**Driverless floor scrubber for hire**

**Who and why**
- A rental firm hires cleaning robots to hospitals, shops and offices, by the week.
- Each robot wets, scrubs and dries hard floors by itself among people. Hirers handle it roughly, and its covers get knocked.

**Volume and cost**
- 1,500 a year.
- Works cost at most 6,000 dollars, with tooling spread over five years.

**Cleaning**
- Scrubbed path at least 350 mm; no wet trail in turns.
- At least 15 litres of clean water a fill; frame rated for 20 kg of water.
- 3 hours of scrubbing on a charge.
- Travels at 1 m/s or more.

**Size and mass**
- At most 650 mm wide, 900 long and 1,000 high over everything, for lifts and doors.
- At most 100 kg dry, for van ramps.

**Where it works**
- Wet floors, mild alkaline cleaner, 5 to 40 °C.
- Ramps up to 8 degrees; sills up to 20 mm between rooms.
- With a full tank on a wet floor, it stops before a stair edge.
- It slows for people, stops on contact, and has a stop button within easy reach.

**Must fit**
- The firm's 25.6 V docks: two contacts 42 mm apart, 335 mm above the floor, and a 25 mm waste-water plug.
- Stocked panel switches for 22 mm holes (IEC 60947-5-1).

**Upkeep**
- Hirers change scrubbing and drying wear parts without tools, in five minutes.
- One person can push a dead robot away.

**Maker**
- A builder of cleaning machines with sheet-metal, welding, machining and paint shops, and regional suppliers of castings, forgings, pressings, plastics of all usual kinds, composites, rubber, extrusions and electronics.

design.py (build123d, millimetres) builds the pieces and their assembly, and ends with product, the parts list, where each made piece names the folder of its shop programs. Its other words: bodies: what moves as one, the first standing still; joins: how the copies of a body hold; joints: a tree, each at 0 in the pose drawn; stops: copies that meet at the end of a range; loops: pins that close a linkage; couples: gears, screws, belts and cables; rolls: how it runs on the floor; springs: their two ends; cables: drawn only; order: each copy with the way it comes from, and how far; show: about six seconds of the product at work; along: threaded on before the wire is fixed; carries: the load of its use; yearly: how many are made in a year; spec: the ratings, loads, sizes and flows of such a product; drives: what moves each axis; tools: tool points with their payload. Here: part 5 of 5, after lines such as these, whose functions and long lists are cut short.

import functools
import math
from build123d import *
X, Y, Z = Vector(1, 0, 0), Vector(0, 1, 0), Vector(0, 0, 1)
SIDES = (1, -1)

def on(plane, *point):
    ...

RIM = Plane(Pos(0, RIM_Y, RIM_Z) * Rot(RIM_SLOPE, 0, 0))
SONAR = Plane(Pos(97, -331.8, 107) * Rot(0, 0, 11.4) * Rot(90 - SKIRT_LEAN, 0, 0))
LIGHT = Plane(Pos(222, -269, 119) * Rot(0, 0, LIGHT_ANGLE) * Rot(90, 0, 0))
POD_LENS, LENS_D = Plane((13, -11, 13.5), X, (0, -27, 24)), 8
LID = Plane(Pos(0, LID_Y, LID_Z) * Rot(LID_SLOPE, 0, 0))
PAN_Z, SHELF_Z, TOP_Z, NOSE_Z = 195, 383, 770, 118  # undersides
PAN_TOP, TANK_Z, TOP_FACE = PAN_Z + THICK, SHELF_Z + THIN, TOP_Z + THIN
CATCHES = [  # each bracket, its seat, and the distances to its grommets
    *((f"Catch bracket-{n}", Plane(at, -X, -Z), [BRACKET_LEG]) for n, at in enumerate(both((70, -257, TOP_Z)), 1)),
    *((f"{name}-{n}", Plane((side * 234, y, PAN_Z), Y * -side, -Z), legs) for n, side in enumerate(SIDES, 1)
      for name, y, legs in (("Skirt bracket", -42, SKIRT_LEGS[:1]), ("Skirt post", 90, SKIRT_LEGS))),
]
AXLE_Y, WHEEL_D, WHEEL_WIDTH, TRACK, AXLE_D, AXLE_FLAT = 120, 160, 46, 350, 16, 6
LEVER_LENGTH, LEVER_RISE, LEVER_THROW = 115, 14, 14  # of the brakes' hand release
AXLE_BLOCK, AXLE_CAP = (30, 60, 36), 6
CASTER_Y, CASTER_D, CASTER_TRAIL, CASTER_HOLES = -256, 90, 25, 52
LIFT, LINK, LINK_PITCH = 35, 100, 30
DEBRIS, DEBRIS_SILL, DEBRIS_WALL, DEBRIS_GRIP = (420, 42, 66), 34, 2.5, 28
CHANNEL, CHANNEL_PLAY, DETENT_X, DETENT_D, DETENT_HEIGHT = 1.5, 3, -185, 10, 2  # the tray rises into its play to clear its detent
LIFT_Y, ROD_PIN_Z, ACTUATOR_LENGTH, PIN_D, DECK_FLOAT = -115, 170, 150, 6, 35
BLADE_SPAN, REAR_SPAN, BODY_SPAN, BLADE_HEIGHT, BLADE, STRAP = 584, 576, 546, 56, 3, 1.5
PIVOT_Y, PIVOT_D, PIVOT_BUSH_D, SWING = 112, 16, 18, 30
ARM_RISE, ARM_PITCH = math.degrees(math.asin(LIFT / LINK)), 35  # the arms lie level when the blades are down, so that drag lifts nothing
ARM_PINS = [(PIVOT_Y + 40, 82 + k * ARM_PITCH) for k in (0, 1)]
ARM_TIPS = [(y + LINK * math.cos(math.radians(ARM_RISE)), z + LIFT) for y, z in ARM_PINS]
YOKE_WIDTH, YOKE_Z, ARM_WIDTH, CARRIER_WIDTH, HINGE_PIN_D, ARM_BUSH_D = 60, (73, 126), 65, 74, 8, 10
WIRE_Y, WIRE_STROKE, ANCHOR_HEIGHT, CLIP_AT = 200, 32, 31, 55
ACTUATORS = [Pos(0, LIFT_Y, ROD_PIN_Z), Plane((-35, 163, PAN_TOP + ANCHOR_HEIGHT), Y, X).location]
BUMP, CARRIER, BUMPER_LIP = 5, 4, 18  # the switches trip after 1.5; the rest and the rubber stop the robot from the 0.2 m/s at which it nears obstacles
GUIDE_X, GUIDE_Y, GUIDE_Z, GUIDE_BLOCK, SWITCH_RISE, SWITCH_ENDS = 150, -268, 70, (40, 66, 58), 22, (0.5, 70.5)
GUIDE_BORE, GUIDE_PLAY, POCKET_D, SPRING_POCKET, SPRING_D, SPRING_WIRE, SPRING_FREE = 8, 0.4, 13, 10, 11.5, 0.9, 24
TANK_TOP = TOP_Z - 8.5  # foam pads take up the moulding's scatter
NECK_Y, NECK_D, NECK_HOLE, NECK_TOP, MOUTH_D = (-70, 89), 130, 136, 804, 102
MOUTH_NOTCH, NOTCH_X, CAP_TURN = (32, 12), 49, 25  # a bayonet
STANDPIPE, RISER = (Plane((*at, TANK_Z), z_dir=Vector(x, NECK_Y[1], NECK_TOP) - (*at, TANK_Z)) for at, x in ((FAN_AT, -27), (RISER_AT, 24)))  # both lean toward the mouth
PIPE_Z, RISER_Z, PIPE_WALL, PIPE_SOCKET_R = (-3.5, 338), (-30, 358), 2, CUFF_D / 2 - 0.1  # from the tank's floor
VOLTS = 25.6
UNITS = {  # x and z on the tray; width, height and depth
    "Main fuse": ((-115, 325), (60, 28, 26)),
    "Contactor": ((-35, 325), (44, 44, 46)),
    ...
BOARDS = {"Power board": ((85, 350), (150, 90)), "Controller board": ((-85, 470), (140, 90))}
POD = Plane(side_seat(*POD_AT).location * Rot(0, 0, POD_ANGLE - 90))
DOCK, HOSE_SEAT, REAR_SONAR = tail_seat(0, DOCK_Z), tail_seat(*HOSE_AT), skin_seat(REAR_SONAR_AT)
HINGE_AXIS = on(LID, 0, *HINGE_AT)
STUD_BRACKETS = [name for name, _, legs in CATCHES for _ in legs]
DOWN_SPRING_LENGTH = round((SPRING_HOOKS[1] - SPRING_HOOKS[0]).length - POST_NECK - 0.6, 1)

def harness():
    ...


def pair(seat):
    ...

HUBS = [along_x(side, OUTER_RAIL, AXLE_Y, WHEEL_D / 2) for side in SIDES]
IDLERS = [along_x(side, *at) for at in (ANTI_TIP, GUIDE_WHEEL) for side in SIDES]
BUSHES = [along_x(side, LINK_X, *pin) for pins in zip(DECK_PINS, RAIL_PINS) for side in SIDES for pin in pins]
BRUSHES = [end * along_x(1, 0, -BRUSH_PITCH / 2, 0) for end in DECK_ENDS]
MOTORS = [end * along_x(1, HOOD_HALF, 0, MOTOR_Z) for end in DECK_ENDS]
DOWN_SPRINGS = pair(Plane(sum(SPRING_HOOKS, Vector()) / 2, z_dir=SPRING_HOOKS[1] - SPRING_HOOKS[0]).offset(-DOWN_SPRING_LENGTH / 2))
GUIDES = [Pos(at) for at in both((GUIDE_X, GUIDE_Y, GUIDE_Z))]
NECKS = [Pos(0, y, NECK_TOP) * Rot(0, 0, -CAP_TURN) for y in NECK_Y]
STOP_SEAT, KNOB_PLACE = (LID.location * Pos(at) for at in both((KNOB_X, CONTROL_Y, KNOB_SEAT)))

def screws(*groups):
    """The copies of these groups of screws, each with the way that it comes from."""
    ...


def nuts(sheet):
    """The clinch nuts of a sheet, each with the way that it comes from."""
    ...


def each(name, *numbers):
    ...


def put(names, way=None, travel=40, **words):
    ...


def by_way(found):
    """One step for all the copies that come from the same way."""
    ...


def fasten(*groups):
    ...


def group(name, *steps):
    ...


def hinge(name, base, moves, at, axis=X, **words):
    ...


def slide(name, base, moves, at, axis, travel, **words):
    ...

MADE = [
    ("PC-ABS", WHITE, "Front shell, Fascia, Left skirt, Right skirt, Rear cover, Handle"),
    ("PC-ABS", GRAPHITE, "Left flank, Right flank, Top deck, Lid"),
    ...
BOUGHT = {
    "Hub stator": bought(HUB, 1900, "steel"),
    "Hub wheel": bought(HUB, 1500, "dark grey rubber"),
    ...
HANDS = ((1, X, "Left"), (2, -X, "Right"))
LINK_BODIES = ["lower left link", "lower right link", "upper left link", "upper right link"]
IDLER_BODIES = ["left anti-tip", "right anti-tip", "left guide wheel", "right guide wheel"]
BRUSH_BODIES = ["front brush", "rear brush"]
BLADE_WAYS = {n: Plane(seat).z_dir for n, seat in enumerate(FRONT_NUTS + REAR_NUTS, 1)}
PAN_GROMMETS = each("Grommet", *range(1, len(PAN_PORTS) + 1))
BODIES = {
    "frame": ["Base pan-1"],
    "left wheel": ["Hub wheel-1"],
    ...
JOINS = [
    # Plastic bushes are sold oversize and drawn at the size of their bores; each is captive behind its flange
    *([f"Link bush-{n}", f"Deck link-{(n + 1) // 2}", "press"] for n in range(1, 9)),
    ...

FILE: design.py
JOINTS = [
    hinge("left wheel", "frame", "left wheel", (TRACK / 2, AXLE_Y, WHEEL_D / 2)),
    hinge("right wheel", "frame", "right wheel", (-TRACK / 2, AXLE_Y, WHEEL_D / 2)),
    *(hinge(f"{hand.lower()} brake release", "frame", f"{hand.lower()} brake lever", (hub * Pos(0, 0, AXLE_BLOCK[0] + 2)).position, -X, range=[0, LEVER_THROW],
            holds_by=[f"Hub stator-{n}", f"{hand} brake lever-1"]) for (n, _, hand), hub in zip(HANDS, HUBS)),
    hinge("caster swivel", "frame", "caster fork", (0, CASTER_Y, NOSE_Z - 8), Z),
    hinge("caster wheel", "caster fork", "caster wheel", (0, CASTER_Y + CASTER_TRAIL, CASTER_D / 2)),
    *(hinge(name, "frame" if "tip" in name else "squeegee", name, (place * Pos(0, 0, 8)).position) for name, place in zip(IDLER_BODIES, IDLERS)),
    *(hinge(name, "frame", name, bush.position) for name, bush in zip(LINK_BODIES, BUSHES[1::2])),
    hinge("deck level", LINK_BODIES[0], "deck", BUSHES[0].position),
    hinge("deck actuator", "frame", "deck actuator", ACTUATORS[0].position + Z * ACTUATOR_LENGTH),
    # The rods run on to their limit switches, the deck's at 45 and the squeegee's at 50.
    # The ranges end where brushes and blades meet the floor; slot and slack wire take the rest
    slide("deck lift", "deck actuator", "deck rod", ACTUATORS[0].position + Z * 60, -Z, LIFT, holds_by=["Actuator-1", "Actuator rod-1"]),
    *(hinge(name, "deck", name, place.position, Plane(place).z_dir) for name, place in zip(BRUSH_BODIES, BRUSHES)),
    *(hinge(f"{name} rotor", "deck", f"{name} rotor", place.position, Plane(place).z_dir) for name, place in zip(BRUSH_BODIES, MOTORS)),
    slide("squeegee lift", "frame", "squeegee rod", ACTUATORS[1].position + X * 60, -X, WIRE_STROKE, holds_by=["Actuator-2", "Actuator rod-2"]),
    hinge("squeegee swing", "frame", "yoke", (0, PIVOT_Y, sum(YOKE_Z) / 2), Z, range=[-SWING, SWING], after={"squeegee lift": WIRE_STROKE}),
    hinge("lower arm", "yoke", "lower arm", (0, *ARM_PINS[0])),
    hinge("upper arm", "yoke", "upper arm", (0, *ARM_PINS[1])),
    hinge("squeegee level", "lower arm", "squeegee", (0, *ARM_TIPS[0])),
    slide("bumper", "frame", "bumper", (GUIDE_X, GUIDE_Y + 38, GUIDE_Z), Y, BUMP),
    hinge("lid", "frame", "lid", HINGE_AXIS, -X, range=[0, 90], holds_by=["Hinge foot-1", "Hinge leaf-1"]),
    slide("stop", "lid", "stop cap", STOP_SEAT.position, -LID.z_dir, 4, holds_by=["Stop switch-1", "Stop cap-1"]),
    hinge("selector", "lid", "selector", KNOB_PLACE.position, LID.z_dir, holds_by=["Selector switch-1", "Selector knob-1"]),
    # Turned back to its notches, a cap lifts off
    *(hinge(name, "frame", name, neck.position, Z, range=[0, CAP_TURN], after={"lid": 90}, holds_by=[ring, vessel])
      for name, neck, ring, vessel in zip(("fill cap", "recovery cap"), NECKS, each("Seal ring", 1, 2), ("Clean tank-1", "Recovery tank-1"))),
]

LOOPS = [
    *({"between": [name, "deck"], "at": list(bush.position), "axis": list(X)} for name, bush in zip(LINK_BODIES[1:], BUSHES[2::2])),
    {"between": ["deck rod", "deck"], "at": list(ACTUATORS[0].position), "axis": list(X)},  # the deck's weight keeps the end of the lug's slot on the pin
    {"between": ["upper arm", "squeegee"], "at": [0, *ARM_TIPS[1]], "axis": list(X)},
]


def for_both_hands(steps):
    return [step for hand in HANDS for step in steps(*hand)]


def clinched(sheet):
    return [put(f"{sheet}-1"), *by_way(nuts(sheet))]


def pinned(pin, clip, way, clip_way):
    return [put(pin, way, 80), put(clip, clip_way, 12)]


def catches(brackets):
    """Each bracket takes its grommets, then goes under its plate."""
    steps = []
    for name, seat, _ in brackets:
        grommets = [f"Catch grommet-{n}" for n, bracket in enumerate(STUD_BRACKETS, 1) if bracket == name]
        steps += [group(name.lower(), put(name), put(grommets, -seat.y_dir, 10)), put(f"@{name.lower()}", -seat.y_dir)]
    return steps


UNDERCARRIAGE = [
    *(group(f"link {n}", put(f"Deck link-{n}"), put(each("Link bush", 2 * n - 1, 2 * n), X if n % 2 else -X, 10)) for n in range(1, 5)),
    group("linkage", put("Cross shaft-1"), put("@link 1", X), put("Cross shaft-3", -X), put("@link 2", -X)),
    group("upper linkage", put("Cross shaft-2"), put("@link 3", X), put("Cross shaft-4", -X), put("@link 4", -X)),
    *clinched("Base pan"),
    put(PAN_GROMMETS, Z),
    put(["Left rail-1", "Right rail-1"], -Z),
    *fasten("rail"),
    *for_both_hands(lambda n, out, _: [put(f"Axle block-{n}", out)]),
    *fasten("axle block"),
    put("@upper linkage", -Y, 120),
    put("@linkage", -Y, 120),
    *fasten("rail shaft"),
]
BRUSH_DECK = [
    *for_both_hands(lambda n, out, _: [
        group(f"shaft {n}", put(f"Brush shaft-{n}"), put([f"Inner ring-{2 * n - 1}", f"Outer ring-{2 * n - 1}"], out)),
        group(f"cap {n}", put(f"Bearing cap-{3 - n}"), put([f"Inner ring-{2 * n}", f"Outer ring-{2 * n}"], out)),
        # The endless belt is looped over the two loose pulleys
        group(f"belt {n}", put([f"Motor pulley-{n}", f"Brush pulley-{n}"]), put(f"Belt-{n}", in_place="wound")),
    ]),
    group("spray bar", put("Spray bar-1"), *for_both_hands(lambda n, out, _: [put(f"Bar plug-{n}", out, 10)])),
    group(
        "deck", put("Deck cheek-1"), put("Deck hood-1", -X), put("@spray bar", -X, 450), put("Deck cheek-2", -X), *fasten("hood"),
        *for_both_hands(lambda n, out, _: [put(f"@shaft {n}", -out, 450), put(f"Brush-{n}", -out, 450), put(f"@cap {n}", -out)]),
        *for_both_hands(lambda n, out, _: [put(each("Thumb screw", 2 * n - 1, 2 * n), out)]),
        put(["Deck bracket-1", "Lift lug-1"], Z), put("Tray guide-1", Y, 60), *fasten("deck bracket", "tray guide", "lift lug"),
        *for_both_hands(lambda n, out, _: [put([f"Brush motor-{n}", f"Brush rotor-{n}"], -out, 32)]),
        *fasten("motor"), put("Feed fitting-1", Z),
        *for_both_hands(lambda n, out, _: [put(f"@belt {n}", out), put(each("Set screw", n, n + 2), Z, 12), put(f"Belt guard-{n}", out)]),
        *fasten("guard"),
    ),
    put("@deck", -Z, 200),
    *fasten("deck shaft"),
]
RUNNING_GEAR = [
    *catches(CATCHES[2:]),
    *fasten("skirt catch"),
    *for_both_hands(lambda n, _, hand: [put([f"Hub stator-{n}", f"Hub wheel-{n}", f"{hand} brake lever-1"], -Z, 170), put(f"Axle cap-{n}", -Z)]),
    *for_both_hands(lambda n, out, _: [group(f"roller {n}", put(f"Idler-{n}"), put(f"Idler sleeve-{n}", out)), put(f"@roller {n}", Y, 60)]),
    *fasten("axle cap", "anti-tip"),
    group("deck lift", put("Tower-1"), put(["Actuator-1", "Actuator rod-1"], Y), *pinned("Rod pin-2", "Rod clip-2", X, Y)),
    put("@deck lift", Z, 80),
    *fasten("tower"),
    put("Rod pin-1", path=[[20, 0, 0], [0, -240, 0]]),
    put("Rod clip-1", path=[[0, 12, 0], [-10, 0, 0], [0, -250, 0]]),
    *(group(f"keel {n}", *clinched(f"{hand} keel")) for n, _, hand in HANDS),
    group("bumper", put("Bumper carrier-1"), put("Bumper-1", Z, 60), put(each("Bumper washer", *range(1, 9)), Z), *fasten("bumper")),
    group("nose", *clinched("Nose"), put(each("Nose grommet", 1, 2), Z), put(each("Nose grommet", 3, 4), Y), put("@keel 1", Y, 180), put("@keel 2", Y, 180),
          put(["Caster plate-1", "Caster fork-1", "Caster wheel-1"], -Z), put(each("Guide block", 1, 2), -Z),
          *fasten("caster", "guide block"), put(each("Nyloc", 1, 2, 3, 4), Z, 10),
          put(each("Bumper switch", 1, 2) + each("Guide pin", 1, 2), Y, 80), put(each("Lock nut", 1, 2), Y, 10),
          put(each("Bumper spring", 1, 2), -Y), put("@bumper", -Y, 200), *fasten("guide pin")),
    put("@nose", path=[[0, 0, -2.5], [0, -300, 0]]),
    put(each("Drop sensor", 1, 2), -Y, 60),
    *fasten("nose", "drop sensor"),
    put([*each("Anchor", 1, 2), "Wire guide-1", "Charge diode-1"], Z),
    *fasten("anchor", "wire guide", "diode"),
    put("Ferrule-1", -X),
    group("squeegee lift", put(["Actuator-2", "Actuator rod-2"]), put(["Tube clip-1", "Rod eye-1"], -X, 60), *pinned("Rod pin-3", "Rod clip-3", Y, Z)),
    put("@squeegee lift", Z, 60),
    *pinned("Rod pin-4", "Rod clip-4", Y, Z),
    *fasten("tube clip"),
    *(group(f"arm {n}", put(f"Squeegee arm-{n}"), put(each("Arm bush", 4 * n - 3, 4 * n - 1), X), put(each("Arm bush", 4 * n - 2, 4 * n), -X)) for n in (1, 2)),
    group("suspension", put("Yoke-1"), put("Pivot bush-1", Z), put(["Pivot bush-2", "Swing pin-1"], -Z), put("@arm 1", Y), put("@arm 2", Z),
          put(["Squeegee carrier-1", *each("Eye spacer", 1, 2)], Y), put("Carrier eye-1", Y),
          *(step for n in (1, 2) for step in (*pinned(f"Yoke pin-{n}", f"Arm clip-{n}", -X, -Y), *pinned(f"Carrier pin-{n}", f"Arm clip-{n + 2}", -X, -Y))),
          *for_both_hands(lambda n, out, _: [put(each("Spring post", n, n + 2), out, 10), put(f"Down spring-{n}", -Z)]), put("Pivot post-1", Z, 60)),
    put("@suspension", -Z, 200),
    put("Pivot brace-1", -Z, 120),
    *fasten("pivot", "brace"),
]
UPPER_WORKS = [
    put(["Lidar-1", "Speaker-1", "Pump-1", "Feed valve-1", "Strainer-1", "Battery tray-1"], Z, 70),
    *fasten("lidar", "speaker", "pump", "valve", "strainer", "battery tray", "left keel", "right keel"),
    group("cameras", put("Camera mast-1"), put(each("Depth camera", 1, 2), -Y), *fasten("camera")),
    put("@cameras", Z),
    *fasten("mast"),
    put(each("Battery pad", 1, 2), Z),
    *for_both_hands(lambda n, _, hand: [group(f"side frame {n}", *clinched(f"{hand} frame")), put(f"@side frame {n}", Z)]),
    *fasten("frame foot"),
    group("shelf", *clinched("Tank shelf"), put(each("Fan stud", 1, 2, 3), Z, 10), put(each("Fan mount", 1, 2, 3), -Z), put("Fan-1", -Z), *fasten("fan mount"),
          put("Fan gasket-1", Z), put("Exhaust duct-1", Y)),
    put("@shelf", Y, 450),
    *fasten("shelf"),
    group("tray", *clinched("Electronics tray"), put(each("Standoff", *range(1, 9)), Y), put([f"{name}-1" for name in (*UNITS, *BOARDS)], -Y), *fasten("unit", "board")),
    put("@tray", Z, 500),
    *fasten("tray"),
    group("clean tank", put("Clean tank-1"), put(each("Port seal", 1, 2), -Z), put(["Tank outlet-1", "Low level switch-1"], -Z, 60)),
    group("recovery tank", put("Recovery tank-1"), put("Standpipe-1", -STANDPIPE.z_dir, 370), put("Riser-1", -RISER.z_dir, 370), put("Hose cuff-2", -RISER.z_dir),
          put(["Drain valve-1", "Port seal-3"], -Z), put("High level switch-1", -Z, 350)),
    put("@clean tank", Z, 470),
    put("@recovery tank", Z, 470),
    group("top plate", *clinched("Top plate"), put(each("Tank pad", 1, 2, 3, 4), -Z)),
    put("@top plate", Z, 60),
    *for_both_hands(lambda n, out, hand: [put(f"{hand} handle arm-1", out)]),
    *fasten("top plate", "handle arm"),
    *catches(CATCHES[:2]),
    *fasten("shell catch"),
    put("Battery-1", -X, 420),
    *for_both_hands(lambda n, out, _: [group(f"bar {n}", put(f"Battery bar-{n}"), put(f"Battery buffer-{n}", -out)), put(f"@bar {n}", out, 80)]),
    *fasten("left bar", "right bar"),
]
HEAD = [
    put("Handle-1", Z, 120),
    put("Visor-1", Z, 120),
    *fasten("handle", "handle boss", "visor"),
    put("Top deck-1", Z, 120),
    put([*each("Neck collar", 1, 2), "Basin grommet-1", "Spill outlet-1"], Z, 100),
    put(["Screen-1", *each("Sealing washer", 1, 2, 3, 4)], Z, 100),
    *fasten("top deck", "screen"),
    put("Float cage-1", STANDPIPE.z_dir, 180),
    put("Inlet basket-1", RISER.z_dir, 180),
    *(group(name.lower(), put(f"{name}-1"), put(f"Seal ring-{n}", -Z)) for n, name in enumerate(("Fill cap", "Recovery cap"), 1)),
    *(put(name, Z, turn={"at": list(neck.position), "axis": list(Z), "angle": CAP_TURN}) for name, neck in zip(("@fill cap", "@recovery cap"), NECKS)),
    group("lid", put("Lid-1"), put(["Stop switch-1", "Stop cap-1"], LID.z_dir, 50), put(["Selector switch-1", "Selector knob-1"], LID.z_dir, 50),
          put(each("Button", 1, 2), LID.z_dir), put(each("Switch nut", 1, 2) + each("Button nut", 1, 2), -LID.z_dir),
          *(put([f"Hinge leaf-{n}", f"Hinge foot-{n}"], -LID.z_dir) for n in (1, 2)), *fasten("hinge leaf")),
    put("@lid", Z, 60),
    *fasten("hinge foot"),
]
COVERS = [  # each comes off again with the head in place
    *for_both_hands(lambda n, out, hand: [
        group(f"flank {n}", put(f"{hand} flank-1"), put([f"Side light-{n}", f"Side sonar-{n}"], out), put(f"Side lamp-{n}", -out)),
        put(f"@flank {n}", path=[list(out * 12), [0, 0, -25], list(out * 100)]),
    ]),
    *fasten("left flank", "right flank"),
    *(group(f"pod {n}", put(f"{hand} pod-1"), put(f"Pod camera-{n}", -Plane(lens).z_dir, 20))
      for (n, _, hand), lens in zip(HANDS, pair(Plane(POD.location * POD_LENS.location)))),
    group("front shell", put("Front shell-1"), put(each("Sensor window", 1, 2), -Y), put("@pod 1", X), put("@pod 2", -X),
          put(each("Cover bracket", 1, 2) + each("Ball stud", 1, 2), Y), *fasten("left pod", "right pod", "shell boss")),
    put("@front shell", -RIM.y_dir, 500),
    *fasten("shell foot"),
    group("fascia", put("Fascia-1"), *(
        step for (n, _, hand), light, sonar in zip(HANDS, pair(LIGHT), pair(SONAR))
        for step in (*(put(f"{hand} {name}-1", path=[list(Plane(light).z_dir * -10), [0, 0, -80]]) for name in ("corner light", "LED strip")),
                     put(f"Sonar-{n}", Plane(sonar).z_dir)))),
    put("@fascia", -Y, 200),
    put(screws("fascia"), -Z, NOSE_Z),
    group("dock", put("Dock block-1"), put(each("Dock contact", 1, 2), DOCK.z_dir), put(each("Cable lug", 1, 2), -DOCK.z_dir), *fasten("contact", "terminal")),
    group("rear cover", put("Rear cover-1"), put("@dock", DOCK.z_dir), *fasten("dock"),
          put(["Key switch-1", "Rear camera-1", "Charger inlet-1", "Hose grommet-1"], DOCK.z_dir), put(each("Switch nut", 3, 4, 5), -DOCK.z_dir),
          put(each("Tail lamp", 1, 2), Y), *(put(f"Rear sonar-{n}", Plane(seat).z_dir) for n, seat in enumerate(pair(REAR_SONAR), 1))),
    put("@rear cover", Y, 280),
    *fasten("tail foot", "tail head"),
    put("Debris tray-1", path=[[0, 0, DETENT_HEIGHT + 0.2], [-DEBRIS[0] - 50, 0, 0]]),
    *for_both_hands(lambda n, out, hand: [
        group(f"skirt {n}", put(f"{hand} skirt-1"), put(each("Ball stud", 3 * n, 3 * n + 1, 3 * n + 2), -out)),
        put(f"@skirt {n}", out),
    ]),
]
SQUEEGEE = [
    group("squeegee", put("Squeegee body-1"), put("Suction spigot-1", Z), put("Front blade-1", -Y), put("Front strap-1", -Y), put("Rear blade-1", Y),
          put("Rear strap-1", Y), *(put(f"{name}-{n}", way, 17) for n, way in BLADE_WAYS.items() for name in ("Blade stud", "Thumb nut")),
          put(each("Knob stud", 1, 2), Z), put(["Left wheel bracket-1", "Right wheel bracket-1"], Z), *fasten("guide bracket"),
          *for_both_hands(lambda n, out, _: [put(f"Idler-{n + 2}", out), put(f"Idler sleeve-{n + 2}", out)]), *fasten("guide wheel"),
          *for_both_hands(lambda n, out, _: [put(f"Nyloc-{n + 4}", -out, 12)])),
    put("@squeegee", Y, 120),
    put(each("Wave washer", 1, 2), Z, 20),
    put(each("Star knob", 1, 2), Z, 20),
    put("Hose cuff-1", Z),
]

product = {
    "name": "Autonomous floor scrubber",
    "yearly": 1500,
    "pieces": {
        **{name: {"folder": name.lower().replace(" ", "_"), "material": material, "finish": finish} for material, finish, names in MADE for name in names.split(", ")},
        **BOUGHT,
    },
    "bodies": BODIES,
    "joins": JOINS,
    "joints": JOINTS,
    "loops": LOOPS,
    "stops": [
        {"joint": "bumper", "at": 0, "between": ["Guide pin-1", "Guide block-1"]},
        {"joint": "bumper", "at": BUMP, "between": ["Bumper carrier-1", "Guide block-1"]},
        *({"joint": "squeegee swing", "at": side * SWING, "between": ["Swing pin-1", "Pivot brace-1"]} for side in SIDES),
        *({"joint": f"{hand.lower()} brake release", "at": end, "between": [f"{hand} brake lever-1", f"Hub stator-{n}"]} for n, _, hand in HANDS for end in (0, LEVER_THROW)),
        {"joint": "stop", "at": 4, "between": ["Stop cap-1", "Stop switch-1"]},
    ],
    "couples": [
        *({"follows": f"{name} rotor", "drive": name, "between": [f"Motor pulley-{n}", f"Brush pulley-{n}"], "belt": f"Belt-{n}"} for n, name in enumerate(BRUSH_BODIES, 1)),
        {"follows": "upper arm", "drive": "squeegee lift", "ratio": -ARM_RISE / WIRE_STROKE, "cable": True},  # the mean ratio; the wire only pulls
    ],
    "springs": [
        *({"copy": f"Bumper spring-{n}", "from": ["bumper", list(at.position - Y * BUMP)], "to": ["frame", list(at.position + Y * SPRING_POCKET)]}
          for n, at in enumerate(GUIDES, 1)),
        *({"copy": f"Down spring-{n}", "from": ["yoke", list(at.position)], "to": ["squeegee", list((at * Pos(0, 0, DOWN_SPRING_LENGTH)).position)]}
          for n, at in enumerate(DOWN_SPRINGS, 1)),
    ],
    "rolls": {"along": [0, -1, 0], "wheels": [["left wheel", "Hub wheel-1"], ["right wheel", "Hub wheel-2"], ["caster wheel", "Caster wheel-1"]]},

    "drives": [
        *({"joint": f"{hand.lower()} wheel", "by": [f"Hub stator-{n}", f"Hub wheel-{n}"], "rated": 8, "peak": 15, "speed": 720, "brake": True} for n, _, hand in HANDS),  # the wheel drive caps their 145 rpm at 120, for the stair stop
        *({"joint": name, "by": [f"Brush motor-{n}", f"Brush rotor-{n}"], "rated": 1.3, "peak": 2.8, "speed": 4500} for n, name in enumerate(BRUSH_BODIES, 1)),
        *({"joint": name, "by": [f"Actuator-{n}", f"Actuator rod-{n}"], "rated": 400, "peak": 500, "speed": 10, "brake": True} for n, name in enumerate(("deck lift", "squeegee lift"), 1)),
    ],
    "tools": [{"on": "Clean tank-1", "at": [0, NECK_Y[0], (TANK_Z + TANK_TOP) / 2], "payload_kg": 20}],
    # Supply, from the 25.6 V 60 Ah pack through the 60 A fuse to the power board's bolted terminals; the key switch wakes the pack:
    #   always on, 25.6 V: converter, safety relay and controller logic 5 A. Dock contacts and charger inlet, 20 A, lie dead behind the charge diode.
    #   through the contactor, 25.6 V: wheel drive 30 A, brush drive 15 A, fan 15 A, controller's power stages 4 A. The precharge module fills their capacitors first.
    #   12 V 5 A from the converter: computer, lidar, radio. 5 V from the computer: five cameras, rear sonars, screen.
    #   5 V and 3.3 V on the controller: front and side sonars, microcontroller. 25.6 V behind its 0.2 A fuse: bumper switches and drop sensors.
    # Scrubbing takes 410 W (fan 160, brushes 115, wheels and brakes 70, logic 45, water and lights 20): 3.4 hours on nine tenths of the pack.
    # Hub motors with their encoders and brakes: wheel drive, 9 mm leads (phases 2.5 mm2) through the axles; its supply is 2 x 4 mm2.
    # Brush motors with Hall sensors: brush drive, 6 mm leads; its supply and the fan's are 2 x 1.5 mm2. The fan has its own driver, and a 3 mm CAN lead.
    # Actuators: the controller's two bridges, 4 mm leads. Pump, valve and lights: its three switches.
    # Level, sonar, selector and start button: controller inputs. Lidar and cameras: computer. CAN joins the drives and the controller.
    # Stop button: safety relay, which drops the contactor and, on a second channel, the wheel drive's torque, so that the brakes close. A welded contactor bars the reset.
    # Bumper switches and drop sensors: safety relay, which stops the wheels on that second channel and passes their signals on to the controller's 24 V inputs.
    # Apart from those of battery, contactor and dock, each lead is one sheath with all its cores, the return among them, and ends in a keyed plug
    "cables": harness(),
    "order": UNDERCARRIAGE + BRUSH_DECK + RUNNING_GEAR + UPPER_WORKS + HEAD + COVERS + SQUEEGEE,
    "show": [
        {"move": {"deck lift": LIFT, "squeegee lift": WIRE_STROKE}, "seconds": 1.2},
        {"move": {"roll": 700, "front brush": 2160, "rear brush": 2160}, "seconds": 2.2, "steady": True},
        {"move": {"roll": 900, "front brush": 2880, "rear brush": 2880, "squeegee swing": 20}, "seconds": 0.8},
        {"move": {"roll": 1000, "front brush": 3240, "rear brush": 3240, "squeegee swing": 0}, "seconds": 0.5},
        {"move": {"deck lift": 0, "squeegee lift": 0}, "seconds": 0.8},
        {"move": {"lid": 80}, "seconds": 0.9},
        {"move": {"lid": 0}, "seconds": 0.7},
    ],
    "carries": [{"on": ["Clean tank-1"], "newtons": 200}],
    "spec": {
        "size": [BLADE_SPAN, None, 900], "grams": 75000, "volts": VOLTS, "run_hours": 3,
        "flows": [{"of": "air", "bar": 0.15, "in": list(on(RISER, 0, 0, RISER_Z[0] + 3)), "out": list(on(STANDPIPE, 0, 0, 10)), "bore": 8}],  # the blower's sealed vacuum
    },
}
